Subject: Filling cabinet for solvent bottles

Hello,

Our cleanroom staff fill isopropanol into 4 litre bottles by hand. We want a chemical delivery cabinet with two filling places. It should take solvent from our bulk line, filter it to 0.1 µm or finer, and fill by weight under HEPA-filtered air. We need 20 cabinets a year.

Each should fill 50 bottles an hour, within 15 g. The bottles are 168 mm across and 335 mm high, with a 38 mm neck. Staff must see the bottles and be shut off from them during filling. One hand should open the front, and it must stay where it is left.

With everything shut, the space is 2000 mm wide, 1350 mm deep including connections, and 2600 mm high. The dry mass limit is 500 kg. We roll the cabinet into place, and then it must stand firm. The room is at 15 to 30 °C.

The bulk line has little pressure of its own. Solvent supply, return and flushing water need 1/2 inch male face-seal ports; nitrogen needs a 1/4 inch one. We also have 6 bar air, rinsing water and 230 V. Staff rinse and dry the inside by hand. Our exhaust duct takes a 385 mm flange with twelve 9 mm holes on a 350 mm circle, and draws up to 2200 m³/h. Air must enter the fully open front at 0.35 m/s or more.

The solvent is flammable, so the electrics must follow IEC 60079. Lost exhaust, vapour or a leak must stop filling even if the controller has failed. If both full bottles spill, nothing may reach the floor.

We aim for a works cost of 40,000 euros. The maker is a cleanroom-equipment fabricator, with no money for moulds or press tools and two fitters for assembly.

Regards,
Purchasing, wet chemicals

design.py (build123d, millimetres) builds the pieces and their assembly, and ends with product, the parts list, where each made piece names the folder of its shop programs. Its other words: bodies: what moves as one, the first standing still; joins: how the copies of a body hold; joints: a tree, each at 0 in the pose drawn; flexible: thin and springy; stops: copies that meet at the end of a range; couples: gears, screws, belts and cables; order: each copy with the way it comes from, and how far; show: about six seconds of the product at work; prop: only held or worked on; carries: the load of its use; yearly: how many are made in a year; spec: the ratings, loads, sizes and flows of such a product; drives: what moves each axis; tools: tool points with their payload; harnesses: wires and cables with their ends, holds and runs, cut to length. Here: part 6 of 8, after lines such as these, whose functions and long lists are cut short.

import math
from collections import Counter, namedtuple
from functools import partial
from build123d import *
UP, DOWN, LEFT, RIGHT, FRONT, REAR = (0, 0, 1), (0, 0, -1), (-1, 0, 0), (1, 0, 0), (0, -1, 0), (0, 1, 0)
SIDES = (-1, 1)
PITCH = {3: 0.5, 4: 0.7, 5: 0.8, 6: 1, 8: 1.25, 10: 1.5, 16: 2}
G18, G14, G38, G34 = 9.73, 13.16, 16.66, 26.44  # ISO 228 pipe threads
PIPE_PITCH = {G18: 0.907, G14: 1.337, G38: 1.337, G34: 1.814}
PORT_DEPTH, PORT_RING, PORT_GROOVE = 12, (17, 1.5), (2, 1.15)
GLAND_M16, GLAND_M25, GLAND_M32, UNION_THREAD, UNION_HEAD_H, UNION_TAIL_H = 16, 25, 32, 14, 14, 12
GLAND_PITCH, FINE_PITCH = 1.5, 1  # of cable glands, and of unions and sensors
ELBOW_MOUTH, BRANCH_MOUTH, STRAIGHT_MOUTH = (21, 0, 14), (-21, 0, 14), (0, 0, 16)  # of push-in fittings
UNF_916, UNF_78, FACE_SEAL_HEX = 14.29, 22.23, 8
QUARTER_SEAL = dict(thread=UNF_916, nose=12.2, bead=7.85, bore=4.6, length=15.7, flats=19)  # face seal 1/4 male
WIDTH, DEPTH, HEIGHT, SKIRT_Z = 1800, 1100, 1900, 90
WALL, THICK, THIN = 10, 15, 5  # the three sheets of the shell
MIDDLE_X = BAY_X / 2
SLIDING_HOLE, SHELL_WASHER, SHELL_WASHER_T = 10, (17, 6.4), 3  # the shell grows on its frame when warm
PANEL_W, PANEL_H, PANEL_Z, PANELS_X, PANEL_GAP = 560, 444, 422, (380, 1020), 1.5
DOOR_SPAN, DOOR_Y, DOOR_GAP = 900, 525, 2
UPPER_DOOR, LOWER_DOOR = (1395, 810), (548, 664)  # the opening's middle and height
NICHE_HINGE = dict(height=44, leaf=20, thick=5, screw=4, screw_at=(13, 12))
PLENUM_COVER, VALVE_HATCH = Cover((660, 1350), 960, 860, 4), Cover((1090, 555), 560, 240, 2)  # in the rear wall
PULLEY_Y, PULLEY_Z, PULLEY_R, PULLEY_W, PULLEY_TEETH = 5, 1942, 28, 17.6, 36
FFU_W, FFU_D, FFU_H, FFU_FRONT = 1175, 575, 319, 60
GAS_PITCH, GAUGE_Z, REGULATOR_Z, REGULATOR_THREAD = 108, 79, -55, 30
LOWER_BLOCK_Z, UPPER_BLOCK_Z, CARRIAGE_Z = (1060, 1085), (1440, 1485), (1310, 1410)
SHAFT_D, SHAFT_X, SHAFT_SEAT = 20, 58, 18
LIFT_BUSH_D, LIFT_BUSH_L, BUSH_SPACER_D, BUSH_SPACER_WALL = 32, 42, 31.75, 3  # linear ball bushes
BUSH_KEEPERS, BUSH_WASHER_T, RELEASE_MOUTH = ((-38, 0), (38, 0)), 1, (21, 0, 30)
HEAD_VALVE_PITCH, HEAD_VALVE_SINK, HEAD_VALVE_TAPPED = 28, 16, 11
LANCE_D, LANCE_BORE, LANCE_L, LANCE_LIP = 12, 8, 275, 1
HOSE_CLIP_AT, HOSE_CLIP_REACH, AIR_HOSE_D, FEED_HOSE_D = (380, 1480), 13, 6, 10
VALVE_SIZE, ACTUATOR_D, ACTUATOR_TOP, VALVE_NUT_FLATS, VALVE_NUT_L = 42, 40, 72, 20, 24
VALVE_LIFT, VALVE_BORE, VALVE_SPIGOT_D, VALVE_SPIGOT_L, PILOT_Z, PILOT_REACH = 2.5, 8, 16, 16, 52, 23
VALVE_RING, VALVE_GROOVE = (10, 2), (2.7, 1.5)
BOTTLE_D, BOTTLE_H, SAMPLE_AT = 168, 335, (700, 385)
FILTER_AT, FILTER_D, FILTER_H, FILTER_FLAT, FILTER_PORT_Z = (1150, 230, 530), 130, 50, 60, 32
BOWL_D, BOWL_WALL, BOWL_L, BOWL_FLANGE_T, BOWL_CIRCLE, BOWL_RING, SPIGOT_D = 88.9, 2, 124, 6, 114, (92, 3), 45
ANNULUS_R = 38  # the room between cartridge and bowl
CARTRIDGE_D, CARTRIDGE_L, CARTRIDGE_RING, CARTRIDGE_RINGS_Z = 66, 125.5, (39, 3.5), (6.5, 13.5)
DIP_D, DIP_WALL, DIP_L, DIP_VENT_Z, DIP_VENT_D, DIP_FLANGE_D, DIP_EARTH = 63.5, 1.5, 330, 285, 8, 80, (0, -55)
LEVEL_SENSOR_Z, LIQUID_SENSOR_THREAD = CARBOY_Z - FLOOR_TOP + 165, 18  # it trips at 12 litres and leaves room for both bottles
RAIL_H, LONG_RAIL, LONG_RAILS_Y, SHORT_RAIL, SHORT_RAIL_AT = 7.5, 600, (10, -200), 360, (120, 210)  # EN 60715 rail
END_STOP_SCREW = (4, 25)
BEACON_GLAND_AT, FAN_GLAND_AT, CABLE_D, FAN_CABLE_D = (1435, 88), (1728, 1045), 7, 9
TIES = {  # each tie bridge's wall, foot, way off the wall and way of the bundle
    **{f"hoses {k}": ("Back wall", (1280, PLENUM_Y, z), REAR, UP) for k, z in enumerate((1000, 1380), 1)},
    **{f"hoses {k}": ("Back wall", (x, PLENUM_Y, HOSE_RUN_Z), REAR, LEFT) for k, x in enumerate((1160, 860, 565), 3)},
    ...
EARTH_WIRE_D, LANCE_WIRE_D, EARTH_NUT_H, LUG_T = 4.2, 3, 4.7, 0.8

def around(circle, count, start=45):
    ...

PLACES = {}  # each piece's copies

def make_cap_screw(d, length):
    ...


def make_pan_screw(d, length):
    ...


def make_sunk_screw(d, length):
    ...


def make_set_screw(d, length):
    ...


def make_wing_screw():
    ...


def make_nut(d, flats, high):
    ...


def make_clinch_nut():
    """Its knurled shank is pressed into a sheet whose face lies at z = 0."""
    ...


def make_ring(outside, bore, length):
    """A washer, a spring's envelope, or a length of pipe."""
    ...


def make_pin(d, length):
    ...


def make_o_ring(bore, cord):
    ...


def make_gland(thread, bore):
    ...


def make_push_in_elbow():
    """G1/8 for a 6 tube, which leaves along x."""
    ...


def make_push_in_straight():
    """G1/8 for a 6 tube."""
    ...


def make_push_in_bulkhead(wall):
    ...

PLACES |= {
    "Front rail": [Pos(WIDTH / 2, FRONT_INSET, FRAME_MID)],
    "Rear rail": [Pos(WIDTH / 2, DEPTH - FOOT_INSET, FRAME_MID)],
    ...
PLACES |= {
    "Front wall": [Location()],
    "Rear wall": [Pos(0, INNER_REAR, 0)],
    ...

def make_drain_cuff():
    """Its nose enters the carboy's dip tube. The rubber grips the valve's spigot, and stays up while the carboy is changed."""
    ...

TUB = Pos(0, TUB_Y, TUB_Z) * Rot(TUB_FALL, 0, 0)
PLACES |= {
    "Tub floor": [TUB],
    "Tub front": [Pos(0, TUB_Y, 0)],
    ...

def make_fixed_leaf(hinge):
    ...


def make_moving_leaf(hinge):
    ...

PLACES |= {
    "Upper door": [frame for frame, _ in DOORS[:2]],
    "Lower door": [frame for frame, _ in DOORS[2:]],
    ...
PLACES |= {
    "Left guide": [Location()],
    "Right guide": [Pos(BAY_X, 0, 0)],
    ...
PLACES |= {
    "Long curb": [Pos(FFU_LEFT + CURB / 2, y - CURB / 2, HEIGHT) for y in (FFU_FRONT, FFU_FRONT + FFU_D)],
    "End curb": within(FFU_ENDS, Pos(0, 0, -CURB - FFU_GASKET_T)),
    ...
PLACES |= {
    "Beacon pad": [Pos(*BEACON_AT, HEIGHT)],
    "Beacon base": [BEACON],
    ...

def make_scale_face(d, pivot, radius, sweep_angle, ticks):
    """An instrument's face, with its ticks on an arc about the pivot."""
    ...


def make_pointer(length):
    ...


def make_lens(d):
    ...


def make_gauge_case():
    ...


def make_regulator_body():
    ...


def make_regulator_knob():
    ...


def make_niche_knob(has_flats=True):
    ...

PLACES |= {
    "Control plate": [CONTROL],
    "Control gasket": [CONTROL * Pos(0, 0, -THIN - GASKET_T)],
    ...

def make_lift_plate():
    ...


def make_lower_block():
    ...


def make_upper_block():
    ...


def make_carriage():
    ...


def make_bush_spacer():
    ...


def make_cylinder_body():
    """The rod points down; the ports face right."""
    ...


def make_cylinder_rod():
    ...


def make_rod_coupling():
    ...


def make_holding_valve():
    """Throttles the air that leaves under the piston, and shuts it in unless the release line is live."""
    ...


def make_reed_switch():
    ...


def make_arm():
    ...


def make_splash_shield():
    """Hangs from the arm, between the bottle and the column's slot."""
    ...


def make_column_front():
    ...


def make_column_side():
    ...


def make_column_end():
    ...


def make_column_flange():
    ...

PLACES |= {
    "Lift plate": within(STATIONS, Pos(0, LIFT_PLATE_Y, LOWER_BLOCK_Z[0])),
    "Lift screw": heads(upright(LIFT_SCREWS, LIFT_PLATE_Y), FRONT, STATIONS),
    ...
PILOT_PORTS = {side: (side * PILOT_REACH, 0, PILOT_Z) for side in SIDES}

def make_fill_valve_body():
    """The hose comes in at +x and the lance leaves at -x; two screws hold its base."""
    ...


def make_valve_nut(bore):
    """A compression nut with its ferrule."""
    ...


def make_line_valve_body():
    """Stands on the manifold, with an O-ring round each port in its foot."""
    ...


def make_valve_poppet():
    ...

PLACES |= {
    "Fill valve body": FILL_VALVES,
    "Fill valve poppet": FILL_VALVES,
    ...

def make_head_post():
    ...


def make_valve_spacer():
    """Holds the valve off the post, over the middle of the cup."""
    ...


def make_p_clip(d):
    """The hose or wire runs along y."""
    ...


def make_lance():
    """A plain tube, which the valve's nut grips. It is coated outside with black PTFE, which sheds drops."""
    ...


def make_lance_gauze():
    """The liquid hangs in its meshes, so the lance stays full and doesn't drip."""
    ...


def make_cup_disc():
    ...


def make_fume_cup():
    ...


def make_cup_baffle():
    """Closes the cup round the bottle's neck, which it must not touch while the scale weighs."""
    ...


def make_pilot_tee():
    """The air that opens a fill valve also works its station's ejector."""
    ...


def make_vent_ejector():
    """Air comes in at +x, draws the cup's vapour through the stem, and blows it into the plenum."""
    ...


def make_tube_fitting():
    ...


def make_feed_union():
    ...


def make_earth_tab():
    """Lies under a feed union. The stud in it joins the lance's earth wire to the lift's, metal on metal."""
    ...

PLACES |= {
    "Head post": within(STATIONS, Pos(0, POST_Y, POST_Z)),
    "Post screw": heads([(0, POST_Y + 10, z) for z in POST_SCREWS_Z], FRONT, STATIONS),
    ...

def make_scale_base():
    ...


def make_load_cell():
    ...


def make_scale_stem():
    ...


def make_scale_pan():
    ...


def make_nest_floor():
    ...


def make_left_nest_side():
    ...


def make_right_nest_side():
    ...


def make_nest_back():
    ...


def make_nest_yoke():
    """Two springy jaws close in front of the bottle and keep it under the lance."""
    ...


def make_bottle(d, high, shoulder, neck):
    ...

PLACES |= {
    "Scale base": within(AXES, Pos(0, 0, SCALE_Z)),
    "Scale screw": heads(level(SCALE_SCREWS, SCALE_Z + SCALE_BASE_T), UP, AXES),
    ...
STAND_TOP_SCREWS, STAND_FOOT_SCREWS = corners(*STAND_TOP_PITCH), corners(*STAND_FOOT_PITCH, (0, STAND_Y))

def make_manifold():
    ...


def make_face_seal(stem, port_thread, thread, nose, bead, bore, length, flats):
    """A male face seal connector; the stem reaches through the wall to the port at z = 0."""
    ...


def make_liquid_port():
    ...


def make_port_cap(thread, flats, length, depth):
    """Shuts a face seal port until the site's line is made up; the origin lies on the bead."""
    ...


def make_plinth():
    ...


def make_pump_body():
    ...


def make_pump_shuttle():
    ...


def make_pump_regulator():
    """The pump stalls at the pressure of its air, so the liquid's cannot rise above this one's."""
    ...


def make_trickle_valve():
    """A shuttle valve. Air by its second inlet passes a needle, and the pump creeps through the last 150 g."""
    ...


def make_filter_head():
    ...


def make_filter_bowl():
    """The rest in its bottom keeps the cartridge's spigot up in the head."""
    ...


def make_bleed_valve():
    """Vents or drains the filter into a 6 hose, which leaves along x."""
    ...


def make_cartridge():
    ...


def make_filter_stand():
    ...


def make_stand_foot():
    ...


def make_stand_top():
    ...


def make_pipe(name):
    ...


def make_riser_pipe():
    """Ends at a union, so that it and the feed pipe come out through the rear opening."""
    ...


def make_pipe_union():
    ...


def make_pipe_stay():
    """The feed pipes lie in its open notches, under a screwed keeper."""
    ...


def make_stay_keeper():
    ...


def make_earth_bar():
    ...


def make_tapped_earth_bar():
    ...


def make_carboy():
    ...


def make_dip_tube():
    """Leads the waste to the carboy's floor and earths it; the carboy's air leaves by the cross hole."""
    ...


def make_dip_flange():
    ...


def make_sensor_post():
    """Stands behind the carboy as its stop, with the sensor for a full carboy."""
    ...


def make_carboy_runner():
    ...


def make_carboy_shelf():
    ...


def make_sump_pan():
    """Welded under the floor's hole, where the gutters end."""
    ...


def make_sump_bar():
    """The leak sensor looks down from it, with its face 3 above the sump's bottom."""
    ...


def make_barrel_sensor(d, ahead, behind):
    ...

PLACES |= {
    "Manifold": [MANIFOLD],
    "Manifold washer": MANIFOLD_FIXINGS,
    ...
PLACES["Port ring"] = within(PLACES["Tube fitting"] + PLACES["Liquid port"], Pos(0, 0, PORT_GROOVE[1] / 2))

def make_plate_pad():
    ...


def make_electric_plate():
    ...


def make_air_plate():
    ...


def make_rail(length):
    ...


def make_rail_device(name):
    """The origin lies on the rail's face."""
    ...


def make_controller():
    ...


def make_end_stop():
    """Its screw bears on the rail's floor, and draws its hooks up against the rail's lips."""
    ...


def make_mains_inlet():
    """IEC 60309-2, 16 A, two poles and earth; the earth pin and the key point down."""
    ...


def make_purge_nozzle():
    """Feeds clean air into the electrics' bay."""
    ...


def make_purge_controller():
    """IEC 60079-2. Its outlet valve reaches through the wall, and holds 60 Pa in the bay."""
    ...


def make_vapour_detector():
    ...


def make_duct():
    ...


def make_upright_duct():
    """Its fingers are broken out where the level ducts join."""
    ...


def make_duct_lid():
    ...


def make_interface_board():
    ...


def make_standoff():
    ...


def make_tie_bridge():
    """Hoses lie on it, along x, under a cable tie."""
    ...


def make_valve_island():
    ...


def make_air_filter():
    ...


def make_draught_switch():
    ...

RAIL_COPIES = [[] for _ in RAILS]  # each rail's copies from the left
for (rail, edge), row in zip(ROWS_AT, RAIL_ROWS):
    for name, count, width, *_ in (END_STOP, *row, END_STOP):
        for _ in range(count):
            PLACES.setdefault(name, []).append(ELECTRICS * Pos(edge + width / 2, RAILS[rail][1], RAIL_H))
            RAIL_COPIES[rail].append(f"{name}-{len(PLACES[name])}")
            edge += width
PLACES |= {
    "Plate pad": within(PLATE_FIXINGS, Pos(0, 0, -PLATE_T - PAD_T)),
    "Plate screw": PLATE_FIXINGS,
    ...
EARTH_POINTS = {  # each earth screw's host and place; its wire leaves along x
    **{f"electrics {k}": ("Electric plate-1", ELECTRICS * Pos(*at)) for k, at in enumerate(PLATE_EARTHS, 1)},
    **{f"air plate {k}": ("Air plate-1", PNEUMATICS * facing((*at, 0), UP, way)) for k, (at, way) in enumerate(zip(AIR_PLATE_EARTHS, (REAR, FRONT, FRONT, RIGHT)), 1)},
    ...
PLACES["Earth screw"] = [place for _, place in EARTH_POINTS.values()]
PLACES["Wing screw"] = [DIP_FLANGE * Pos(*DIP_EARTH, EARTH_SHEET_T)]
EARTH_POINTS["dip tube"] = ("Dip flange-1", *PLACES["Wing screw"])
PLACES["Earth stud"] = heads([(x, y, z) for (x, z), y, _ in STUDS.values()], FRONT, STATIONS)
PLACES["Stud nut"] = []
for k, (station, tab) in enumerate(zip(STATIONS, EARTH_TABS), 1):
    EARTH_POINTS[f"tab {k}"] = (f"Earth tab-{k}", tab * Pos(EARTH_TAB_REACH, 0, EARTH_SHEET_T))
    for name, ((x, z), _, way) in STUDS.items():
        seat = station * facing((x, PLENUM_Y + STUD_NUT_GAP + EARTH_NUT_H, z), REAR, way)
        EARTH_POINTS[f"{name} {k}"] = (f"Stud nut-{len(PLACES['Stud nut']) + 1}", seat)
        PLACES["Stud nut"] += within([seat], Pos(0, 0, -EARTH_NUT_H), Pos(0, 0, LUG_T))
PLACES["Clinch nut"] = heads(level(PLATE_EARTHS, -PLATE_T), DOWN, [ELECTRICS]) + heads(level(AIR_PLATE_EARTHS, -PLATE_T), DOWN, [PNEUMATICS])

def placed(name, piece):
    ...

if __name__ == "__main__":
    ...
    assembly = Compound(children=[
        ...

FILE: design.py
        *placed("Niche knob", make_niche_knob()),  # Niche knob
        *placed("Niche knob screw", make_pan_screw(5, 20)),  # Niche knob screw
        *placed("Niche wall leaf", make_fixed_leaf(NICHE_HINGE)),  # Niche wall leaf
        *placed("Niche door leaf", make_moving_leaf(NICHE_HINGE)),  # Niche door leaf
        *placed("Niche wall screw", make_sunk_screw(4, 14)),  # Niche wall screw
        *placed("Niche door screw", make_sunk_screw(4, 14)),  # Niche door screw
        *placed("Gauge case", make_gauge_case()),  # Gauge case
        *placed("Gauge face", make_scale_face(40, 0, 16.5, 270, 11)),  # Gauge face
        *placed("Gauge pointer", make_pointer(15)),  # Gauge pointer
        *placed("Gauge lens", make_lens(40)),  # Gauge lens
        *placed("Gauge ring", make_ring(52, 42, 6)),  # Gauge ring
        *placed("Regulator body", make_regulator_body()),  # Regulator body
        *placed("Regulator nut", make_ring(52, REGULATOR_THREAD, 10)),  # Regulator nut
        *placed("Regulator knob", make_regulator_knob()),  # Regulator knob
        *placed("Lift plate", make_lift_plate()),  # Lift plate
        *placed("Lift screw", make_cap_screw(8, 25)),  # Lift screw
        *placed("Lower block", make_lower_block()),  # Lower block
        *placed("Upper block", make_upper_block()),  # Upper block
        *placed("Block screw", make_sunk_screw(6, 20)),  # Block screw
        *placed("Guide shaft", make_pin(SHAFT_D - 0.02, UPPER_BLOCK_Z[0] - LOWER_BLOCK_Z[1] + 2 * SHAFT_SEAT)),  # Guide shaft
        *placed("Splash shield", make_splash_shield()),  # Splash shield
        *placed("Shield screw", make_cap_screw(5, 80)),  # Shield screw
        *placed("Carriage", make_carriage()),  # Carriage
        *placed("Lift bush", make_ring(LIFT_BUSH_D - 0.02, SHAFT_D + 0.02, LIFT_BUSH_L)),  # Lift bush
        *placed("Bush spacer", make_bush_spacer()),  # Bush spacer
        *placed("Bush washer", make_ring(12, 4.3, BUSH_WASHER_T)),  # Bush washer
        *placed("Bush screw", make_pan_screw(4, 8)),  # Bush screw
        *placed("Cylinder body", make_cylinder_body()),  # Cylinder body
        *placed("Cylinder rod", make_cylinder_rod()),  # Cylinder rod
        *placed("Cylinder screw", make_cap_screw(6, 50)),  # Cylinder screw
        *placed("Flow control", make_push_in_elbow()),  # Flow control
        *placed("Holding valve", make_holding_valve()),  # Holding valve
        *placed("Reed switch", make_reed_switch()),  # Reed switch
        *placed("Rod coupling", make_rod_coupling()),  # Rod coupling
        *placed("Arm", make_arm()),  # Arm
        *placed("Arm screw", make_cap_screw(8, 55)),  # Arm screw
        *placed("Column front", make_column_front()),  # Column front
        *placed("Column side", make_column_side()),  # Column side
        *placed("Column end", make_column_end()),  # Column end
        *placed("Column flange", make_column_flange()),  # Column flange
        *placed("Column screw", make_pan_screw(5, 25)),  # Column screw
        *placed("Fill valve body", make_fill_valve_body()),  # Fill valve body
        *placed("Fill valve poppet", make_valve_poppet()),  # Fill valve poppet
        *placed("Hose nut", make_valve_nut(VALVE_BORE)),  # Hose nut
        *placed("Lance nut", make_valve_nut(LANCE_D)),  # Lance nut
        *placed("Pilot union", make_push_in_straight()),  # Pilot union
        *placed("Line valve body", make_line_valve_body()),  # Line valve body
        *placed("Line valve poppet", make_valve_poppet()),  # Line valve poppet
        *placed("Valve ring", make_o_ring(*VALVE_RING)),  # Valve ring
        *placed("Valve screw", make_cap_screw(5, 50)),  # Valve screw
        *placed("Pilot elbow", make_push_in_elbow()),  # Pilot elbow
        *placed("Head post", make_head_post()),  # Head post
        *placed("Post screw", make_cap_screw(8, 50)),  # Post screw
        *placed("Valve spacer", make_valve_spacer()),  # Valve spacer
        *placed("Head valve screw", make_cap_screw(5, 80)),  # Head valve screw
        *placed("Lance", make_lance()),  # Lance
        *placed("Lance gauze", make_lance_gauze()),  # Lance gauze
        *placed("Cup disc", make_cup_disc()),  # Cup disc
        *placed("Fume cup", make_fume_cup()),  # Fume cup
        *placed("Cup baffle", make_cup_baffle()),  # Cup baffle
        *placed("Cup screw", make_sunk_screw(5, 20)),  # Cup screw
        *placed("Cup set screw", make_set_screw(5, 25)),  # Cup set screw
        *placed("Earth nut", make_nut(5, 8, EARTH_NUT_H)),  # Earth nut
        *placed("Vent elbow", make_push_in_elbow()),  # Vent elbow
        *placed("Hose clip", make_p_clip(AIR_HOSE_D)),  # Hose clip
        *placed("Wire clip", make_p_clip(LANCE_WIRE_D)),  # Wire clip
        *placed("Clip screw", make_pan_screw(4, 10)),  # Clip screw

        *placed("Earth tab", make_earth_tab()),  # Earth tab
        *placed("Feed union", make_feed_union()),  # Feed union
        *placed("Pilot tee", make_pilot_tee()),  # Pilot tee
        *placed("Vent ejector", make_vent_ejector()),  # Vent ejector
        *placed("Scale base", make_scale_base()),  # Scale base
        *placed("Scale screw", make_cap_screw(6, 20)),  # Scale screw
        *placed("Load cell", make_load_cell()),  # Load cell
        *placed("Cell screw", make_sunk_screw(6, 25)),  # Cell screw
        *placed("Scale stem", make_scale_stem()),  # Scale stem
        *placed("Scale pan", make_scale_pan()),  # Scale pan
        *placed("Pan screw", make_sunk_screw(6, 45)),  # Pan screw
        *placed("Nest floor", make_nest_floor()),  # Nest floor
        *placed("Left nest side", make_left_nest_side()),  # Left nest side
        *placed("Right nest side", make_right_nest_side()),  # Right nest side
        *placed("Nest back", make_nest_back()),  # Nest back
        *placed("Nest yoke", make_nest_yoke()),  # Nest yoke
        *placed("Nest screw", make_sunk_screw(5, 20)),  # Nest screw
        *placed("Bottle", make_bottle(BOTTLE_D, BOTTLE_H, 210, 38)),  # Bottle
        *placed("Sample bottle", make_bottle(80, 205, 135, 32)),  # Sample bottle
        *placed("Manifold", make_manifold()),  # Manifold
        *placed("Manifold washer", make_ring(*SHELL_WASHER, SHELL_WASHER_T)),  # Manifold washer
        *placed("Manifold screw", make_cap_screw(6, 25)),  # Manifold screw
        *placed("Liquid port", make_liquid_port()),  # Liquid port
        *placed("Liquid cap", make_port_cap(UNF_78, 27, 22.4, 14.2)),  # Liquid cap
        *placed("Tube fitting", make_tube_fitting()),  # Tube fitting
        *placed("Port ring", make_o_ring(*PORT_RING)),  # Port ring
        *placed("Plinth", make_plinth()),  # Plinth
        *placed("Pump body", make_pump_body()),  # Pump body
        *placed("Pump shuttle", make_pump_shuttle()),  # Pump shuttle
        *placed("Pump regulator", make_pump_regulator()),  # Pump regulator
        *placed("Trickle valve", make_trickle_valve()),  # Trickle valve
        *placed("Pump screw", make_cap_screw(6, 25)),  # Pump screw
        *placed("Filter head", make_filter_head()),  # Filter head
        *placed("Bowl ring", make_o_ring(*BOWL_RING)),  # Bowl ring
        *placed("Filter bowl", make_filter_bowl()),  # Filter bowl
        *placed("Bleed valve", make_bleed_valve()),  # Bleed valve
        *placed("Bowl screw", make_cap_screw(6, 16)),  # Bowl screw
        *placed("Cartridge", make_cartridge()),  # Cartridge
        *placed("Cartridge ring", make_o_ring(*CARTRIDGE_RING)),  # Cartridge ring
        *placed("Filter stand", make_filter_stand()),  # Filter stand
        *placed("Stand foot", make_stand_foot()),  # Stand foot
        *placed("Stand top", make_stand_top()),  # Stand top
        *placed("Filter screw", make_cap_screw(6, 16)),  # Filter screw
        *placed("Stand screw", make_cap_screw(6, 25)),  # Stand screw
        *placed("Suction pipe", make_pipe("Suction pipe")),  # Suction pipe
        *placed("Delivery pipe", make_pipe("Delivery pipe")),  # Delivery pipe
        *placed("Filtrate pipe", make_pipe("Filtrate pipe")),  # Filtrate pipe
        *placed("Left feed pipe", make_pipe("Left feed pipe")),  # Left feed pipe
        *placed("Right feed pipe", make_pipe("Right feed pipe")),  # Right feed pipe
        *placed("Riser pipe", make_riser_pipe()),  # Riser pipe
        *placed("Pipe union", make_pipe_union()),  # Pipe union
        *placed("Pipe stay", make_pipe_stay()),  # Pipe stay
        *placed("Stay keeper", make_stay_keeper()),  # Stay keeper
        *placed("Keeper screw", make_cap_screw(5, 25)),  # Keeper screw
        *placed("Earth bar", make_earth_bar()),  # Earth bar
        *placed("Tapped earth bar", make_tapped_earth_bar()),  # Tapped earth bar
        *placed("Earth bar screw", make_cap_screw(5, 30)),  # Earth bar screw
        *placed("Carboy runner", make_carboy_runner()),  # Carboy runner
        *placed("Carboy shelf", make_carboy_shelf()),  # Carboy shelf
        *placed("Carboy", make_carboy()),  # Carboy
        *placed("Dip flange", make_dip_flange()),  # Dip flange
        *placed("Dip tube", make_dip_tube()),  # Dip tube
        *placed("Wing screw", make_wing_screw()),  # Wing screw
        *placed("Drain cuff", make_drain_cuff()),  # Drain cuff
        *placed("Sensor post", make_sensor_post()),  # Sensor post
        *placed("Sump pan", make_sump_pan()),  # Sump pan
        *placed("Sump bar", make_sump_bar()),  # Sump bar
        *placed("Liquid sensor", make_barrel_sensor(LIQUID_SENSOR_THREAD, 20, 45)),  # Liquid sensor
        *placed("Plate pad", make_plate_pad()),  # Plate pad
        *placed("Plate screw", make_pan_screw(6, 20)),  # Plate screw
        *placed("Electric plate", make_electric_plate()),  # Electric plate
        *placed("Clinch nut", make_clinch_nut()),  # Clinch nut
        *placed("Long rail", make_rail(LONG_RAIL)),  # Long rail
        *placed("Short rail", make_rail(SHORT_RAIL)),  # Short rail
        *placed("Duct", make_duct()),  # Duct
        *placed("Upright duct", make_upright_duct()),  # Upright duct
        *placed("Duct lid", make_duct_lid()),  # Duct lid
        *placed("Rail screw", make_pan_screw(4, 6)),  # Rail screw
        *placed("Duct screw", make_pan_screw(4, 6)),  # Duct screw
        *placed("Earth leakage breaker", make_rail_device("Earth leakage breaker")),  # Earth leakage breaker
        *placed("Circuit breaker", make_rail_device("Circuit breaker")),  # Circuit breaker
        *placed("Speed controller", make_rail_device("Speed controller")),  # Speed controller
        *placed("Contactor", make_rail_device("Contactor")),  # Contactor
        *placed("Power supply", make_rail_device("Power supply")),  # Power supply
        *placed("Safety relay", make_rail_device("Safety relay")),  # Safety relay
        *placed("Controller", make_controller()),  # Controller
        *placed("Signal module", make_rail_device("Signal module")),  # Signal module
        *placed("Weighing module", make_rail_device("Weighing module")),  # Weighing module
        *placed("Distributor", make_rail_device("Distributor")),  # Distributor
        *placed("Cell barrier", make_rail_device("Cell barrier")),  # Cell barrier
        *placed("Switch barrier", make_rail_device("Switch barrier")),  # Switch barrier
        *placed("Trip barrier", make_rail_device("Trip barrier")),  # Trip barrier
        *placed("Earth terminal", make_rail_device("Earth terminal")),  # Earth terminal
        *placed("Terminal block", make_rail_device("Terminal block")),  # Terminal block
        *placed("End stop", make_end_stop()),  # End stop
        *placed("End stop screw", make_set_screw(*END_STOP_SCREW)),  # End stop screw
        *placed("Standoff", make_standoff()),  # Standoff
        *placed("Interface board", make_interface_board()),  # Interface board
        *placed("Board screw", make_pan_screw(3, 6)),  # Board screw
        *placed("Air plate", make_air_plate()),  # Air plate
        *placed("Valve island", make_valve_island()),  # Valve island
        *placed("Air filter", make_air_filter()),  # Air filter
        *placed("Draught switch", make_draught_switch()),  # Draught switch
        *placed("Air unit screw", make_pan_screw(4, 8)),  # Air unit screw
        *placed("Tie bridge", make_tie_bridge()),  # Tie bridge
        *placed("Well gland", make_gland(GLAND_M32, 16.5)),  # Well gland
        *placed("Plenum gland", make_gland(GLAND_M32, 20.5)),  # Plenum gland
        *placed("Draught tap", make_push_in_bulkhead(WALL)),  # Draught tap
        *placed("Room tap", make_push_in_bulkhead(WALL)),  # Room tap
        *placed("Waste union", make_push_in_bulkhead(WALL)),  # Waste union
        *placed("Gun union", make_push_in_bulkhead(THICK)),  # Gun union
        *placed("Water inlet", make_push_in_bulkhead(WALL)),  # Water inlet
        *placed("Air inlet", make_push_in_bulkhead(WALL)),  # Air inlet
        *placed("Nitrogen port", make_face_seal(0, G14, **QUARTER_SEAL)),  # Nitrogen port
        *placed("Nitrogen cap", make_port_cap(UNF_916, 19, 20.6, 12.7)),  # Nitrogen cap
        *placed("Mains inlet", make_mains_inlet()),  # Mains inlet
        *placed("Mains inlet screw", make_pan_screw(4, 16)),  # Mains inlet screw
        *placed("Purge nozzle", make_purge_nozzle()),  # Purge nozzle
        *placed("Purge controller", make_purge_controller()),  # Purge controller
        *placed("Purge screw", make_pan_screw(5, 12)),  # Purge screw
        *placed("Vapour detector", make_vapour_detector()),  # Vapour detector
        *placed("Cable gland", make_gland(GLAND_M16, CABLE_D)),  # Cable gland
        *placed("Bay gland", make_gland(GLAND_M32, 12)),  # Bay gland
        *placed("Shelf gland", make_gland(GLAND_M32, 13.5)),  # Shelf gland
        *placed("Twin gland", make_gland(GLAND_M16, 2 * EARTH_WIRE_D)),  # Twin gland
        *placed("Earth gland", make_gland(GLAND_M16, EARTH_WIRE_D)),  # Earth gland
        *placed("Earth screw", make_pan_screw(5, 6)),  # Earth screw
        *placed("Earth stud", make_pan_screw(5, 40)),  # Earth stud
        *placed("Stud nut", make_nut(5, 8, EARTH_NUT_H)),  # Stud nut
    ])


# ---------------------------------------------------------------- The product

WHITE, BLACK, GREY, YELLOW, STEEL = "#e6eaf0 plastic", "black plastic", "light grey plastic", "#e0a428 plastic", "stainless steel"
WHITE_PP, TAN_PP, PTFE, BLACK_ACETAL = ("PP flame-retardant", WHITE), ("PP flame-retardant", "#b8955c plastic"), ("PTFE", "white plastic"), ("acetal (POM)", BLACK)
TINTED_PVC, CLEAR_PVC, SPONGE = ("PVC", "clear #2c3a66"), ("PVC", "clear #a8b0d8"), ("foam", "dark grey rubber")
STAINLESS, PURE_STEEL, PEEK = ("stainless steel 304", STEEL), ("stainless steel 316L", STEEL), ("PEEK", "#b4a574 plastic")
ALUMINIUM, GALVANISED = ("aluminium 6061-T6", "black anodised"), ("galvanised steel DX51D", "zinc steel")

# Bought units that are drawn in several pieces
LEVELLING_FOOT = "levelling foot M16 x 85, stainless base 60, rubber pad, 800 kg"
CASTOR = "low heavy-duty swivel castor 55 x 28, solid nylon, plate 73 x 73, 250 kg"
LARGE_HINGE, SMALL_HINGE = "plastic surface hinge 76 x 76, 180 degrees", "plastic torque hinge 44 x 40, 0.3 N m"
MAGNETIC_CATCH = "magnetic catch 46 x 14, 4 kg"
FAN_UNIT = "stainless fan filter unit FFU 1175 x 575, 980 m3/h, with non-sparking external-rotor fan motor, Ex ec IIB T3, 230 V 150 W, 1300 rpm"
BEACON_UNIT = "flameproof signal beacon, three colours, LED 24 V 5 W"
TOUCH_PANEL = "explosion-protected touch display 7 inch, 24 V 8 W"
STOP_BUTTON = "explosion-protected emergency stop button, 22 mm hole, mushroom 40, turn to release"
KEY_SWITCH = "explosion-protected key switch, 22 mm hole, collar 38, 2 positions"
SELECTOR_SWITCH = "explosion-protected selector switch, 22 mm hole, collar 38, long grip, 2 positions"
MAIN_SWITCH = "explosion-protected, enclosed rotary isolator switch 2-pole 16 A 230 V, 22 mm centre fixing"
START_BUTTON = "industrial push button 22 mm, momentary, 40 mm mushroom, 1 NO"
DRAUGHT_GAUGE = "differential pressure gauge 122, 0 to 250 Pa, flush mounting"
PANEL_GAUGE = "Bourdon pressure gauge (manometer) 42 with front ring, 0 to 10 bar, back entry"
REGULATOR = "panel pressure regulator G1/4, 0.5 to 8 bar, locking knob"
AIR_CYLINDER = "ISO air cylinder 32 x 215, magnetic piston, 483 N at 6 bar"
PUSH_IN_ELBOW = "push-in elbow G1/8, 6 mm tube, swivelling, 10 bar"
SMALL_GLAND = "long-thread nylon cable gland M16 x 1.5, IP68"
MULTI_GLAND = "multi-cable gland M32 x 1.5, nylon, IP68"
ANGLE_GLAND = "split elbow cable gland M25 x 1.5 with cap nut and bend protector, nylon, IP68"
SHORT_UNION, LONG_UNION = (f"push-in bulkhead union M14 x 1, 6 mm tube, wall {wall}" for wall in (WALL, THICK))
WIRING_DUCT = "slotted wiring duct 40 x 60 with snap-on lid, 620 long"
DIAPHRAGM_PUMP = "double diaphragm pump with air motor, conductive PTFE, G3/8, 10 l/min, 6 bar"
BYPASS_UNIT = "counterweighted cleanroom pressure relief damper 500 x 120, stainless, 40 to 80 Pa"
SLIDE_VALVE = "flame-retardant PP slide valve for 50 waste pipe, socket and spigot, EPDM seals"
FILL_VALVE = "PTFE diaphragm valve with air actuator, normally closed, PEEK body, compression ends for 10 and 12 mm tube, 5 bar"
LINE_VALVE = "PTFE diaphragm valve with air actuator, normally closed, PEEK body for a manifold, ports of 8 mm, 5 bar"
FILTER_HOUSING = "electropolished filter housing for a 5 inch cartridge, G3/8, with vent and drain ports, 10 bar"
HEAVY_WASHER = "heavy washer DIN 7349 M6"


def thread(is_male, d, start, end, pitch=None):
    return {"male": is_male, "d": d, "pitch": pitch or (PITCH | PIPE_PITCH)[d], "from": start, "to": end}


def male(d, z0, z1, pitch=None, at=(0, 0)):
    return thread(True, d, (*at, z0), (*at, z1), pitch)


def female(d, z0, z1, pitch=None, at=(0, 0)):
    return thread(False, d, (*at, z0), (*at, z1), pitch)


def side_thread(d, mouth, depth):
    """A port that runs from its mouth toward x = 0."""
    return thread(False, d, mouth, (mouth[0] - math.copysign(depth, mouth[0]), *mouth[1:]))


OPERATOR_THREAD, ELBOW_THREAD, PORT_THREAD = male(22, -18, -0.5, 1.5), male(G18, -6, 0), male(G38, 2 - PORT_DEPTH, 0)
FILL_VALVE_THREADS = [
    side_thread(G18, PILOT_PORTS[1], 8),
    *[female(5, -VALVE_SIZE / 2, HEAD_VALVE_TAPPED - VALVE_SIZE / 2, at=(0, s * HEAD_VALVE_PITCH / 2)) for s in SIDES],
    *[thread(True, VALVE_SPIGOT_D, (s * VALVE_SIZE / 2, 0, 0), (s * (VALVE_SIZE / 2 + VALVE_SPIGOT_L), 0, 0), FINE_PITCH) for s in SIDES],
]
VALVE_NUT_THREAD = female(VALVE_SPIGOT_D, 0, VALVE_SPIGOT_L, FINE_PITCH)
FILTER_THREADS = [
    *[side_thread(G38, (s * FILTER_FLAT, 0, FILTER_PORT_Z), PORT_DEPTH) for s in SIDES],
    *[female(6, 0, 12, at=at) for at in around(BOWL_CIRCLE, 4)],
    *[female(6, FILTER_H, FILTER_H - 12, at=at) for at in STAND_TOP_SCREWS],
    female(G18, FILTER_H, FILTER_H - 8, at=(0, -ANNULUS_R)),
]


def made(stock, *threads):
    return {"material": stock[0], "finish": stock[1]} | ({"threads": threads} if threads else {})


def standard(name, finish=STEEL):
    return {"bought": name, "finish": finish}


def unit(name, material, finish, grams, *threads):
    return {"bought": name, "grams": grams} | made((material, finish), *threads)


def wetted_ring(bore, cord):
    return standard(f"ORING {bore:g}x{cord:g}", "black rubber") | {"material": "rubber FFKM"}


def device(name, grams, finish=GREY):
    return unit(name, "PA6-GF30 V0", finish, grams)


def with_folders(pieces):
    return {name: entry if "bought" in entry else {"folder": name.lower().replace(" ", "_")} | entry for name, entry in pieces.items()}


def every(*names):
    return [f"{name}-{k + 1}" for name in names for k in range(len(PLACES[name]))]


def some(name, *numbers):
    return [f"{name}-{k}" for k in numbers]


def earth_screws(*names):
    return some("Earth screw", *[list(EARTH_POINTS).index(name) + 1 for name in names])


def share(k, shares, *names):
    """The k-th of so many equal shares of each piece's copies, counted from 1."""
    return [copy for name in names for copy in every(name)[(k - 1) * len(PLACES[name]) // shares : k * len(PLACES[name]) // shares]]


def place_of(copy):
    name, _, number = copy.rpartition("-")
    return PLACES[name][int(number) - 1]


def point(frame, at=(0, 0, 0)):
    return [round(v, 3) for v in (frame * Pos(at)).position]


def heading(frame, way=UP):
    return [round(b - a, 6) for a, b in zip(frame.position, (frame * Pos(way)).position)]


def joined(copies, others, how="weld"):
    """Each copy to the one other, or to the others in equal shares."""
    others = [others] if isinstance(others, str) else others
    return [[copy, others[k * len(others) // len(copies)], how] for k, copy in enumerate(copies)]


def put(copies, way=None, travel=None):
    return {"put": [copies] if isinstance(copies, str) else copies} | ({"from": way, "travel": travel} if way else {})


def lead(copies, *path):
    return put(copies) | {"path": path}


def singly(copies, way, travel):
    return [put(copy, way, travel) for copy in copies]


def screwed(copies, travel=40):
    """Steps that bring the copies in along their own axes, one step for each direction."""
    ways = {}
    for copy in copies:
        ways.setdefault(tuple(heading(place_of(copy))), []).append(copy)
    return [put(alike, way, travel) for way, alike in ways.items()]


def reached(copies, travel, *spots):
    """Steps that bring each copy past the spots, the last one first, and then in along its own axis."""
    steps = []
    for copy in copies:
        track = [point(place_of(copy)), point(place_of(copy), (0, 0, travel)), *spots]
        steps.append(lead(copy, *[[round(b - a, 3) for a, b in zip(start, end)] for start, end in zip(track, track[1:])]))
    return steps


def group(name, *steps):
    return {"group": name, "steps": steps}


def joint(name, kind, frame, way, limits=None, on="cabinet", **words):
    return {"name": name, "type": kind, "on": on, "moves": name, "at": point(frame), "axis": heading(frame, way)} | ({"range": limits} if limits else {}) | words


BOTH = (1, 2)
DOOR_NAMES = ("upper front door", "upper rear door", "lower front door", "lower rear door")
DOOR_COPIES = every("Upper door", "Lower door")
PANEL_NAMES = ("left panel", "right panel", "rear panel")
FRONT_BARS, REAR_BARS = some("Panel bar", 1, 2) + some("Switch bar", 1, 2), ["Panel bar-3", "Switch bar-3"]
VALVE_NAMES = ("fill valve 1", "fill valve 2", "supply valve", "flush valve", "return valve")
VALVE_HOSTS = ("head 1", "head 2", "cabinet", "cabinet", "cabinet")
VALVE_BODIES, POPPETS = every("Fill valve body", "Line valve body"), every("Fill valve poppet", "Line valve poppet")
FFU_PIECES = ("Fan hood", "Left hood end", "Right hood end", "Hood gland", "Hood gland nut", "Filter angle", "Fan deck", "Motor bridge", "Side rivet", "Bridge screw", "Top rivet", "Fan motor", "Fan wheel", "Inlet ring", "Hood handle", "Handle rivet")
HEAD_PIECES = ("Carriage", "Lift bush", "Bush spacer", "Bush washer", "Bush screw", "Cylinder rod", "Rod coupling", "Arm", "Arm screw", "Splash shield", "Shield screw", "Head post", "Post screw", "Valve spacer", "Head valve screw", "Fill valve body", "Hose nut", "Lance nut", "Pilot union", "Lance", "Lance gauze", "Cup disc", "Fume cup", "Cup baffle", "Cup screw", "Cup set screw", "Earth nut", "Vent elbow", "Hose clip", "Wire clip", "Clip screw")
# Free spots behind the openings, past which small parts are brought in
WORK_ROOM, ARM_REACH = (MIDDLE_X, 120, 1400), 550
UPPER_BAY, LOWER_BAY = (WIDTH - 150, DOOR_Y, UPPER_DOOR[0]), (WIDTH - 100, DOOR_Y, LOWER_DOOR[0])
PUMP_WELL, REAR_WELL = (900, 200, 550), (PANELS_X[0], 1000, PANEL_Z)
BEHIND_PLENUM = (PLENUM_COVER.at[0], DEPTH + 100, PLENUM_COVER.at[1])
SASH_RATIO = 360 / (5 * PULLEY_TEETH)  # degrees of the pulleys for each mm of belt


def ties_on(wall):
    return screwed([copy for copy, (host, *_) in zip(every("Tie bridge"), TIES.values()) if host == wall])


def with_ties(wall, *steps):
    """A wall with its tie bridges, welded on the bench."""
    return group(wall.lower(), put(f"{wall}-1"), *ties_on(wall), *steps)


def catch_steps(first, last):
    """Catches and panel switches, counted together, each with its two screws."""
    copies = every("Catch", "Panel switch")
    return [step for k in range(first, last + 1) for step in screwed([copies[k - 1]], 20) + screwed(some("Catch screw", 2 * k - 1, 2 * k), 20)]


def fitting_steps(*numbers):
    return screwed(some("Port ring", *numbers), 20) + screwed(some("Tube fitting", *numbers), 20)


def valve_steps(k):
    own = partial(share, k, 3)
    return [
        group(f"line valve {k}", put(own("Line valve body", "Line valve poppet")), put(own("Valve ring"), DOWN, 20), put(own("Pilot elbow"), FRONT, 20)),
        put(f"@line valve {k}", UP, 30),
        put(own("Valve screw"), UP, 70),
    ]


def lift_steps(k):
    own = partial(share, k, 2)
    return [
        group(f"cylinder {k}", put(own("Upper block")), put(own("Cylinder body", "Cylinder rod"), UP, 60), put(own("Cylinder screw"), DOWN, 70), put(own("Flow control", "Holding valve"), RIGHT, 20), put(own("Reed switch"), FRONT, 20), put(own("Rod coupling"), DOWN, 40)),
        group(f"carriage {k}", put(own("Carriage")), put(own("Bush spacer"), UP, 70), *[step for name in ("Lift bush", "Bush washer", "Bush screw") for step in screwed(own(name), 50)], put(own("Arm"), FRONT, 30), put(own("Arm screw"), REAR, 70)),
        group(f"lift plate {k}", put(own("Lift plate")), put(own("Earth stud")[:3], FRONT, 50)),
        group(f"lift {k}", put(own("Lower block")), put(own("Guide shaft"), UP, 30), put(f"@carriage {k}", UP, 170), put(f"@cylinder {k}", UP, 80), put(f"@lift plate {k}", REAR, 30), put(own("Block screw"), REAR, 30)),
        lead(f"@lift {k}", (0, -150, 0), (0, 0, -200), (0, -700, 0)),
        put(own("Lift screw"), FRONT, 40),
        *singly([own("Stud nut")[0::2], own("Stud nut")[1::2]], REAR, 30),
    ]


def column_steps(k):
    own = partial(share, k, 2)
    return [
        group(f"column {k}", put(own("Column front")), put(own("Column side"), REAR, 30), put(own("Column end"), REAR, 100), put(own("Column flange"), REAR, 30)),
        lead(f"@column {k}", (0, -300, 0), (0, 0, -200), (0, -500, 0)),
        *reached(own("Column screw"), ARM_REACH, WORK_ROOM),
        lead(own("Splash shield"), (0, 0, -10), (0, -650, 0)),
        lead(own("Shield screw"), (0, 0, 120), (0, -650, 0)),
    ]


def head_steps(k):
    own = partial(share, k, 2)
    return [
        group(f"filler {k}", put(own("Fill valve body", "Fill valve poppet", "Hose nut", "Lance nut")), put(own("Pilot union"), UP, 20), *singly(own("Valve spacer", "Head post"), REAR, 20), put(own("Head valve screw"), REAR, 90)),
        put(f"@filler {k}", FRONT, 450),
        put(own("Post screw"), FRONT, 70),
        group(f"cup {k}", put(own("Fume cup")), put(own("Cup baffle"), DOWN, 20), put(own("Cup disc"), UP, 20), put(own("Cup screw", "Vent elbow"), UP, 30)),
        group(f"lance {k}", put(own("Lance")), put(own("Lance gauze"), DOWN, 20), put(f"@cup {k}", UP, 180), *singly(own("Cup set screw", "Earth nut"), LEFT, 30)),
        lead(f"@lance {k}", (0, 0, -30), (0, -450, 0)),
        *screwed(own("Hose clip", "Wire clip"), 60),
        *screwed(own("Clip screw"), 60),
    ]


def scale_steps(k):
    own = partial(share, k, 2)
    return [
        group(f"scale {k}", put(own("Scale base")), put(own("Load cell"), UP, 20), put(own("Cell screw"), DOWN, 30), put(earth_screws(f"scale {k}"), UP, 40)),
        lead(f"@scale {k}", (0, 0, 130), (0, -500, 0)),
        put(own("Scale screw"), UP, 40),
        lead(own("Deck"), (0, 0, 80), (120 * (3 - 2 * k), 0, 0), (0, -750, 0)),
        put(own("Scale stem"), UP, 60),
        put(own("Scale pan"), UP, 60),
        put(own("Pan screw"), UP, 70),
    ]


def nest_steps(k):
    own = partial(share, k, 2)
    return [
        group(f"nest {k}", put(own("Nest floor")), put(own("Nest back"), UP, 20), put(own("Left nest side", "Right nest side"), UP, 270), put(own("Nest yoke"), FRONT, 230)),
        lead(f"@nest {k}", (0, 0, 50), (0, -500, 0)),
        lead(own("Nest screw"), (0, 0, 80), (0, -450, 0)),
    ]


ORDER = [
    # Frame
    put(every("Cross rail")[:1]),
    put("Front rail-1", FRONT, 50),
    put(every("Cross rail")[1:], REAR, 50),
    put("Rear rail-1", REAR, 50),
    put(every("Corner plate"), DOWN, 30),
    put(every("Foot boss"), DOWN, 40),
    *[step for k in (1, 2, 3, 4) for step in (group(f"foot {k}", put(share(k, 4, "Foot", "Foot pad")), put(f"Foot nut-{k}", UP, 60)), put(f"@foot {k}", DOWN, 50))],
    put(every("Castor fork", "Castor wheel"), DOWN, 30),
    put(every("Castor screw"), DOWN, 100),
    # Shell and tub
    with_ties("Floor", put("Sump pan-1", DOWN, 20)),
    *[with_ties(wall) for wall in ("Partition", "Tub rib", "Back wall", "Tub front", "Bay shelf", "Roof")],
    *singly(["@floor", every("Shell washer")[:4], every("Shell screw")[:4], earth_screws("frame")], UP, 50),
    group("carboy track", put("Carboy shelf-1"), put("Carboy runner-1", LEFT, 20), put("Carboy runner-2", RIGHT, 20)),
    *singly(["Plinth-1", "Sensor post-1", "Sump bar-1", "@carboy track"], UP, 50),
    group(
        "tub",
        put("Tub floor-1"),
        *singly(["Drain pipe-1", "@tub rib"], heading(TUB, DOWN), 30),
        put(every("Drain valve body", "Drain valve gate"), heading(TUB, DOWN), 30),
        *ties_on("Tub floor"),
        put(every("Pipe sleeve", "Well vent"), heading(TUB), 30),
        put("@back wall", UP, 120),
        put(every("Wall rib"), heading(TUB, REAR), 450),
        *singly([every("Bearer"), every("Scale bridge")], FRONT, 600),
        put("@tub front", FRONT, 30),
        put("Sill-1", UP, 100),
        put("@partition", RIGHT, 30),
    ),
    put("@tub", UP, 400),
    *singly([every("Plate pad"), "@bay shelf"], RIGHT, 50),
    put("Holster-1", LEFT, 50),
    put("Left wall-1", LEFT, 50),
    *reached(every("Bay gland", "Shelf gland", "Twin gland", "Earth gland", "Well gland", "Plenum gland", "Draught tap", "Purge nozzle") + some("Cable gland", 2, 3, 4), 30),
    group("rear", put("Rear wall-1"), put(every("Tube shelf", "Pipe stay") + REAR_BARS, FRONT, 30)),
    put("@rear", REAR, 150),
    put(every("Weight tube"), UP, 920),
    put(every("Riser pipe"), UP, 1500),
    lead(every("Pipe union"), (0, 0, 40), (0, -100, 0)),
    put(every("Left feed pipe", "Right feed pipe"), UP, 800),
    *[lead(copy, (0, -60, 0), (-100, 0, 0), (0, 0, 700)) for copy in ("Stay keeper-1", "Keeper screw-1")],
    lead("Tapped earth bar-1", (0, 10, 0), (-100, 0, 0)),
    put("Earth bar-1", FRONT, 30),
    put(["Earth bar screw-1", *earth_screws("risers")], FRONT, 40),
    group("niche", put("Niche back-1"), put(every("Niche rail"), FRONT, 20), put(every("Niche stile"), FRONT, 60)),
    group("front", put("Front wall-1"), put("@niche", REAR, 30), put(FRONT_BARS, REAR, 30), *ties_on("Front wall"), put(every("Sash stop", "Threshold", "Lintel", "Seam strip"), FRONT, 30)),
    put("@front", FRONT, 100),
    group("right side", put("Right wall-1"), put(every("Door bar", "Seat rail"), LEFT, 30), put(every("Seat stile"), LEFT, 50), put("Cover seat-1", LEFT, 30)),
    put("@right side", RIGHT, 80),
    put(every("Corner strip"), RIGHT, 20),
    put("@roof", UP, 50),
    put(every("Long curb", "Exhaust collar"), UP, 50),
    put(every("End curb", "Exhaust flange"), UP, 50),
    *singly([every("Shell washer")[4:], every("Shell screw")[4:]], REAR, 30),
    # Manifold, pump, filter and pipes
    group("manifold", put("Manifold-1"), *fitting_steps(1, 2, 3, 4), *[step for k in (1, 2, 3) for step in valve_steps(k)]),
    lead("@manifold", (0, 0, -30), (-60, 0, 0), (0, -1150, 0)),
    *screwed(every("Manifold washer")),
    *screwed(every("Manifold screw") + some("Port ring", 9, 10, 11)),
    *screwed(every("Liquid port")),
    *reached(every("Earth tab", "Feed union", "Gun union") + some("Earth stud", 4, 8), ARM_REACH, WORK_ROOM),
    *reached(every("Pilot tee", "Vent ejector"), 50, BEHIND_PLENUM),
    group("pump", put(every("Pump body", "Pump shuttle")), *fitting_steps(5, 6), *singly(["Pump regulator-1", "Trickle valve-1"], RIGHT, 60)),
    lead("@pump", (0, 0, 60), (0, -650, 0)),
    *reached(every("Pump screw"), 300, PUMP_WELL),
    lead("Suction pipe-1", (-30, 0, 0), (0, 0, 50), (0, -1100, 0)),
    group("cartridge", put("Cartridge-1"), *singly(every("Cartridge ring"), UP, 20)),
    group("bowl", put("Filter bowl-1"), put("Bleed valve-2", DOWN, 20)),
    group("stand", put("Filter stand-1"), put("Stand foot-1", DOWN, 20), put("Stand top-1", UP, 20)),
    group("filter", put("Filter head-1"), *fitting_steps(7, 8), put("@stand", UP, 30), *screwed([*every("Filter screw"), *earth_screws("filter", "stand")], 30)),
    lead("@filter", (0, 0, 35), (0, -450, 0)),
    put(every("Stand screw"), UP, 100),
    lead("Bleed valve-1", (0, 0, 10), (0, -250, 0)),
    lead("Delivery pipe-1", (-30, 0, 0), (0, -550, 0)),
    lead("Filtrate pipe-1", (30, 0, 0), (0, -120, 0), (-90, 0, 0), (0, -400, 0), (10, 0, 0), (0, -600, 0)),
    *[lead(part, (0, 0, -drop), (0, -320, 0)) for part, drop in (("Bowl ring-1", 30), ("@cartridge", 30), ("@bowl", CARTRIDGE_L + 10))],
    put(every("Bowl screw"), DOWN, 150),
    *reached(every("Liquid sensor"), 40, REAR_WELL),
    put("Drain cuff-1", heading(TUB, DOWN), 60),
    group("dip tube", put("Dip tube-1"), put("Dip flange-1", UP, 20), put("Wing screw-1", UP, 20)),
    group("carboy", put("Carboy-1"), put("@dip tube", UP, DIP_L + 10)),
    put("@carboy", FRONT, 320),
    # Stations
    *[step for k in BOTH for step in scale_steps(k)],
    *reached(every("Louvre", "Louvre screw"), 100, WORK_ROOM),
    lead("Lamp-1", (0, -550, 0), (0, 0, -400), (0, -200, 0)),
    *reached(every("Lamp screw"), ARM_REACH, WORK_ROOM),
    *[lead(copy, (0, 0, -5), (0, -20, 0), (0, 0, -450), (0, -700, 0)) for copy in some("Diffuser", 2, 1)],
    *reached(every("Diffuser screw"), 300, WORK_ROOM),
    *reached(["Hand gun-2", "Hand gun-1", "Sash switch-1"], 70, WORK_ROOM),
    *[step for steps in (lift_steps, column_steps, head_steps, nest_steps) for k in BOTH for step in steps(k)],
    lead("Bottle-1", (0, -180, 0), (0, 0, 50), (0, -320, 0)),
    lead("Sample bottle-1", (0, 0, 50), (0, -500, 0)),
    # Sash
    put(every("Left guide", "Right guide"), FRONT, 30),
    put(every("Sash bumper"), UP, 20),
    group("sash", put("Sash plate-1"), put(every("Rim rail"), FRONT, 20), put(every("Rim stile"), FRONT, 50), put(["Pane-1", *some("Belt clamp", 1, 2)], REAR, 20), *screwed(every("Pane screw") + share(1, 2, "Clamp screw"), 30)),
    put("@sash", FRONT, 60),
    put(every("Guide cover"), FRONT, 50),
    put(every("Guide screw"), FRONT, 70),
    *[step for k in BOTH for step in (group(f"weight {k}", put(f"Counterweight-{k}"), put(f"Belt clamp-{k + 2}", FRONT, 40), put(share(k + 2, 4, "Clamp screw"), REAR, 30)), put(f"@weight {k}", UP, 400))],
    *[
        group(f"bracket {k}", put(f"Pulley bracket-{k}"), lead(f"Axle bush-{2 * k - 1}", (shift, 0, 0), (0, 0, 50)), lead(f"Axle bush-{2 * k}", (-shift, 0, 0), (0, 0, 50)), put(f"Pulley-{k}", UP, 70))
        for k, shift in enumerate((13, 13, -13, -13), 1)
    ],
    group("cross shaft", put("Cross shaft-1"), put("Drive axle-1", LEFT, 40), put("Drive axle-2", RIGHT, 40), put(every("Cross pin"), UP, 40), put("@bracket 1", LEFT, 80), put("@bracket 2", RIGHT, 80)),
    *singly(["@cross shaft", "@bracket 3", "@bracket 4"], UP, 80),
    put(every("Idler axle"), RIGHT, 60),
    put(every("Pulley set screw", "Bracket screw"), UP, 30),
    {"put": every("Sash belt"), "in_place": "threaded"},
    # Fan filter unit and beacon
    put("Fan gasket-1", UP, 50),
    put("HEPA filter-1", UP, 50),
    put(every(*FFU_PIECES), UP, 100),
    put("Prefilter-1", UP, 30),
    put(every("Prefilter screw"), UP, 20),
    put(every("Hood screw"), UP, FFU_H),
    put("Beacon pad-1", UP, 30),
    put(every("Beacon base", "Beacon dome", "Beacon cage", "Beacon core", "Beacon green lamp", "Beacon amber lamp", "Beacon red lamp"), UP, 30),
    *reached([*every("Beacon screw"), "Cable gland-1"], 50, UPPER_BAY),
    *reached(every("Vapour detector", "Purge controller"), 50, UPPER_BAY),

    *reached(every("Purge screw"), 120, UPPER_BAY),
    put(every("Elbow gland", "Elbow gland screw", "Elbow gland nut", "Elbow gland tail"), UP, 40),
    *screwed(every("Room tap", "Air inlet", "Water inlet", "Waste union", "Nitrogen port", "Mains inlet")),
    put(every("Bypass frame", "Bypass flap"), REAR, 130),
    *screwed(every("Mains inlet screw", "Bypass screw")),
    # Service bay
    group(
        "electrics",
        put("Electric plate-1"),
        put(some("Clinch nut", 1, 2, 3), LEFT, 10),
        put(every("Long rail", "Short rail"), RIGHT, 20),
        put(every("Rail screw"), RIGHT, 20),
        *[step for row in RAIL_COPIES for step in singly(row, REAR, LONG_RAIL)],
        put(every("Duct", "Upright duct", "Standoff", "End stop screw"), RIGHT, 130),
        put(every("Duct screw", "Interface board"), RIGHT, 70),
        put(every("Board screw") + some("Earth screw", 1, 2, 3), RIGHT, 70),
    ),
    put("@electrics", RIGHT, 420),
    group("pneumatics", put("Air plate-1"), put(some("Clinch nut", 4, 5, 6, 7), LEFT, 10), put(every("Valve island", "Air filter", "Draught switch"), RIGHT, 20), put(every("Air unit screw") + some("Earth screw", 4, 5, 6, 7), RIGHT, 20)),
    put("@pneumatics", RIGHT, 420),
    put(every("Plate screw"), RIGHT, 30),
    put(every("Isolator body", "Isolator grip"), REAR, 30),
    put("Isolator contacts-1", FRONT, 30),
    # Controls
    group(
        "control panel",
        put("Control plate-1"),
        put(every("Touch panel", "Touch panel mask", "Touch panel surround", "Touch panel screen", "Touch panel plate", "Stop guard"), FRONT, 90),
        put(every("Stop button body", "Stop button head", "Key switch body", "Key", "Selector body", "Selector grip"), FRONT, 60),
        put(every("Touch panel nut") + some("Contact block", 1, 2, 3), REAR, 30),
    ),
    put("Control gasket-1", FRONT, 100),
    put("@control panel", FRONT, 100),
    put("Spare key-1", FRONT, 30),
    {"put": ["Key ring-1"], "in_place": "threaded"},
    *[
        step
        for k in BOTH
        for step in (
            group(f"button {k}", put(f"Button plate-{k}"), put(f"Button cup-{k}", REAR, 20), put(share(k, 2, "Start button body", "Start button head"), FRONT, 60), put(f"Contact block-{k + 3}", REAR, 30)),
            put(f"@button {k}", FRONT, 100),
        )
    ],
    put(every("Control plate screw", "Button plate screw"), FRONT, 30),
    put(every("Dial case", "Dial face", "Dial pointer", "Dial lens"), FRONT, 110),
    *[put(share(k, 2, "Gauge case", "Gauge face", "Gauge pointer", "Gauge lens"), FRONT, 110) for k in BOTH],
    *reached(["Dial ring-1"], -100, UPPER_BAY),
    *reached(every("Gauge ring", "Regulator body"), -100, LOWER_BAY),
    put(every("Regulator nut"), FRONT, 60),
    put(every("Regulator knob"), FRONT, 60),
    # Doors and panels
    group("niche door", put("Niche door-1"), put("Niche knob-1", FRONT, 20), put("Niche knob screw-1", REAR, 30)),
    put("@niche door", FRONT, 40),
    put(every("Niche wall leaf", "Niche door leaf"), FRONT, 20),
    put(every("Niche wall screw", "Niche door screw"), FRONT, 20),
    *catch_steps(5, 17),
    put(every("Duct lid"), RIGHT, 420),
    group("bay cover", put("Bay cover-1"), put(every("Cover bar"), RIGHT, 30), *catch_steps(1, 4)),
    *singly(["Bay gasket-1", "@bay cover", every("Bay cover screw")], RIGHT, 70),
    *[
        step
        for k, (name, door) in enumerate(zip(DOOR_NAMES, DOOR_COPIES), 1)
        for step in (group(name, put(door), put(f"Door pull-{k}", RIGHT, 30), put(share(k, 7, "Strike"), LEFT, 20), put(share(k, 7, "Strike screw"), LEFT, 20)), put(f"@{name}", RIGHT, 40))
    ],
    put(every("Wall leaf", "Door leaf"), RIGHT, 20),
    put(every("Wall leaf screw", "Door leaf screw"), RIGHT, 30),
    *[
        step
        for k, (name, out, inward) in enumerate(zip(PANEL_NAMES, (FRONT, FRONT, REAR), (REAR, REAR, FRONT)), 1)
        for step in (group(name, put(f"Access panel-{k}"), put(share(k, 3, "Round pull"), out, 30), put(share(k + 4, 7, "Strike"), inward, 20), put(share(k + 4, 7, "Strike screw"), inward, 20)), put(f"@{name}", out, 40))
    ],
    *singly([every("Rear gasket", "Hatch gasket"), every("Rear cover", "Valve hatch"), every("Rear cover screw", "Hatch screw")], REAR, 30),
    put(every("Liquid cap", "Nitrogen cap"), REAR, 30),
]

# Each kind of fitting: its mouth, and the way out of it
ELBOW, UNION_HEAD, NIPPLE = (ELBOW_MOUTH, RIGHT), ((0, 0, UNION_HEAD_H), UP), ((0, 0, -44), DOWN)
SHORT_TAIL, LONG_TAIL = (((0, 0, -wall - UNION_TAIL_H), DOWN) for wall in (WALL, THICK))
REGULATOR_IN, REGULATOR_OUT, REGULATOR_TAP = ((0, -36, -THIN - 30), FRONT), ((0, 36, -THIN - 30), REAR), ((0, 0, -THIN - 60), DOWN)
CONTACTS = ((0, 0, -42), DOWN, "screw")
CORE_COLOURS = ("brown", "blue", "black", "grey", "white", "green", "yellow", "pink", "red", "violet", "orange", "light blue", "beige")
HEADS_FITTED, PLATE_FITTED, BAY_FITTED, SWITCHES_FITTED = "Clip screw-4", "Board screw-6", "Regulator knob-1", "Catch screw-34"
AIR_HOSE, SUPPLY_HOSE = {"kind": "black PU hose 6x4", "d": AIR_HOSE_D}, {"kind": "blue PU hose 8x5", "d": 8}
PURE_HOSE, FEED_HOSE = {"kind": "white PFA hose 6x4", "d": AIR_HOSE_D}, {"kind": "white antistatic PTFE hose 10x8", "d": FEED_HOSE_D}
VENT_HOSE, RELEASE_HOSE = {"kind": "black antistatic PTFE hose 6x4", "d": AIR_HOSE_D}, {"kind": "black PU hose 4x2.5", "d": 4}
WASTE_HOSE = {"kind": "white antistatic PTFE hose 6x4", "d": AIR_HOSE_D}


def fitting(copy, mouth, way):
    return {"on": copy, "by": "fitting", "at": point(place_of(copy), mouth), "out": heading(place_of(copy), way)}


def hose(name, kind, start, end, *between, holds=None, after=HEADS_FITTED):
    ends = {"a": fitting(*start), "b": fitting(*end)}
    return {"name": name, "after": after, "ends": ends, "holds": holds or {}, "runs": [["a", *between, "b"]], "cables": [kind | {"from": "a", "to": "b"}]}


def bay_hose(*line, holds=None):
    return hose(*line, holds=holds, after=BAY_FITTED)
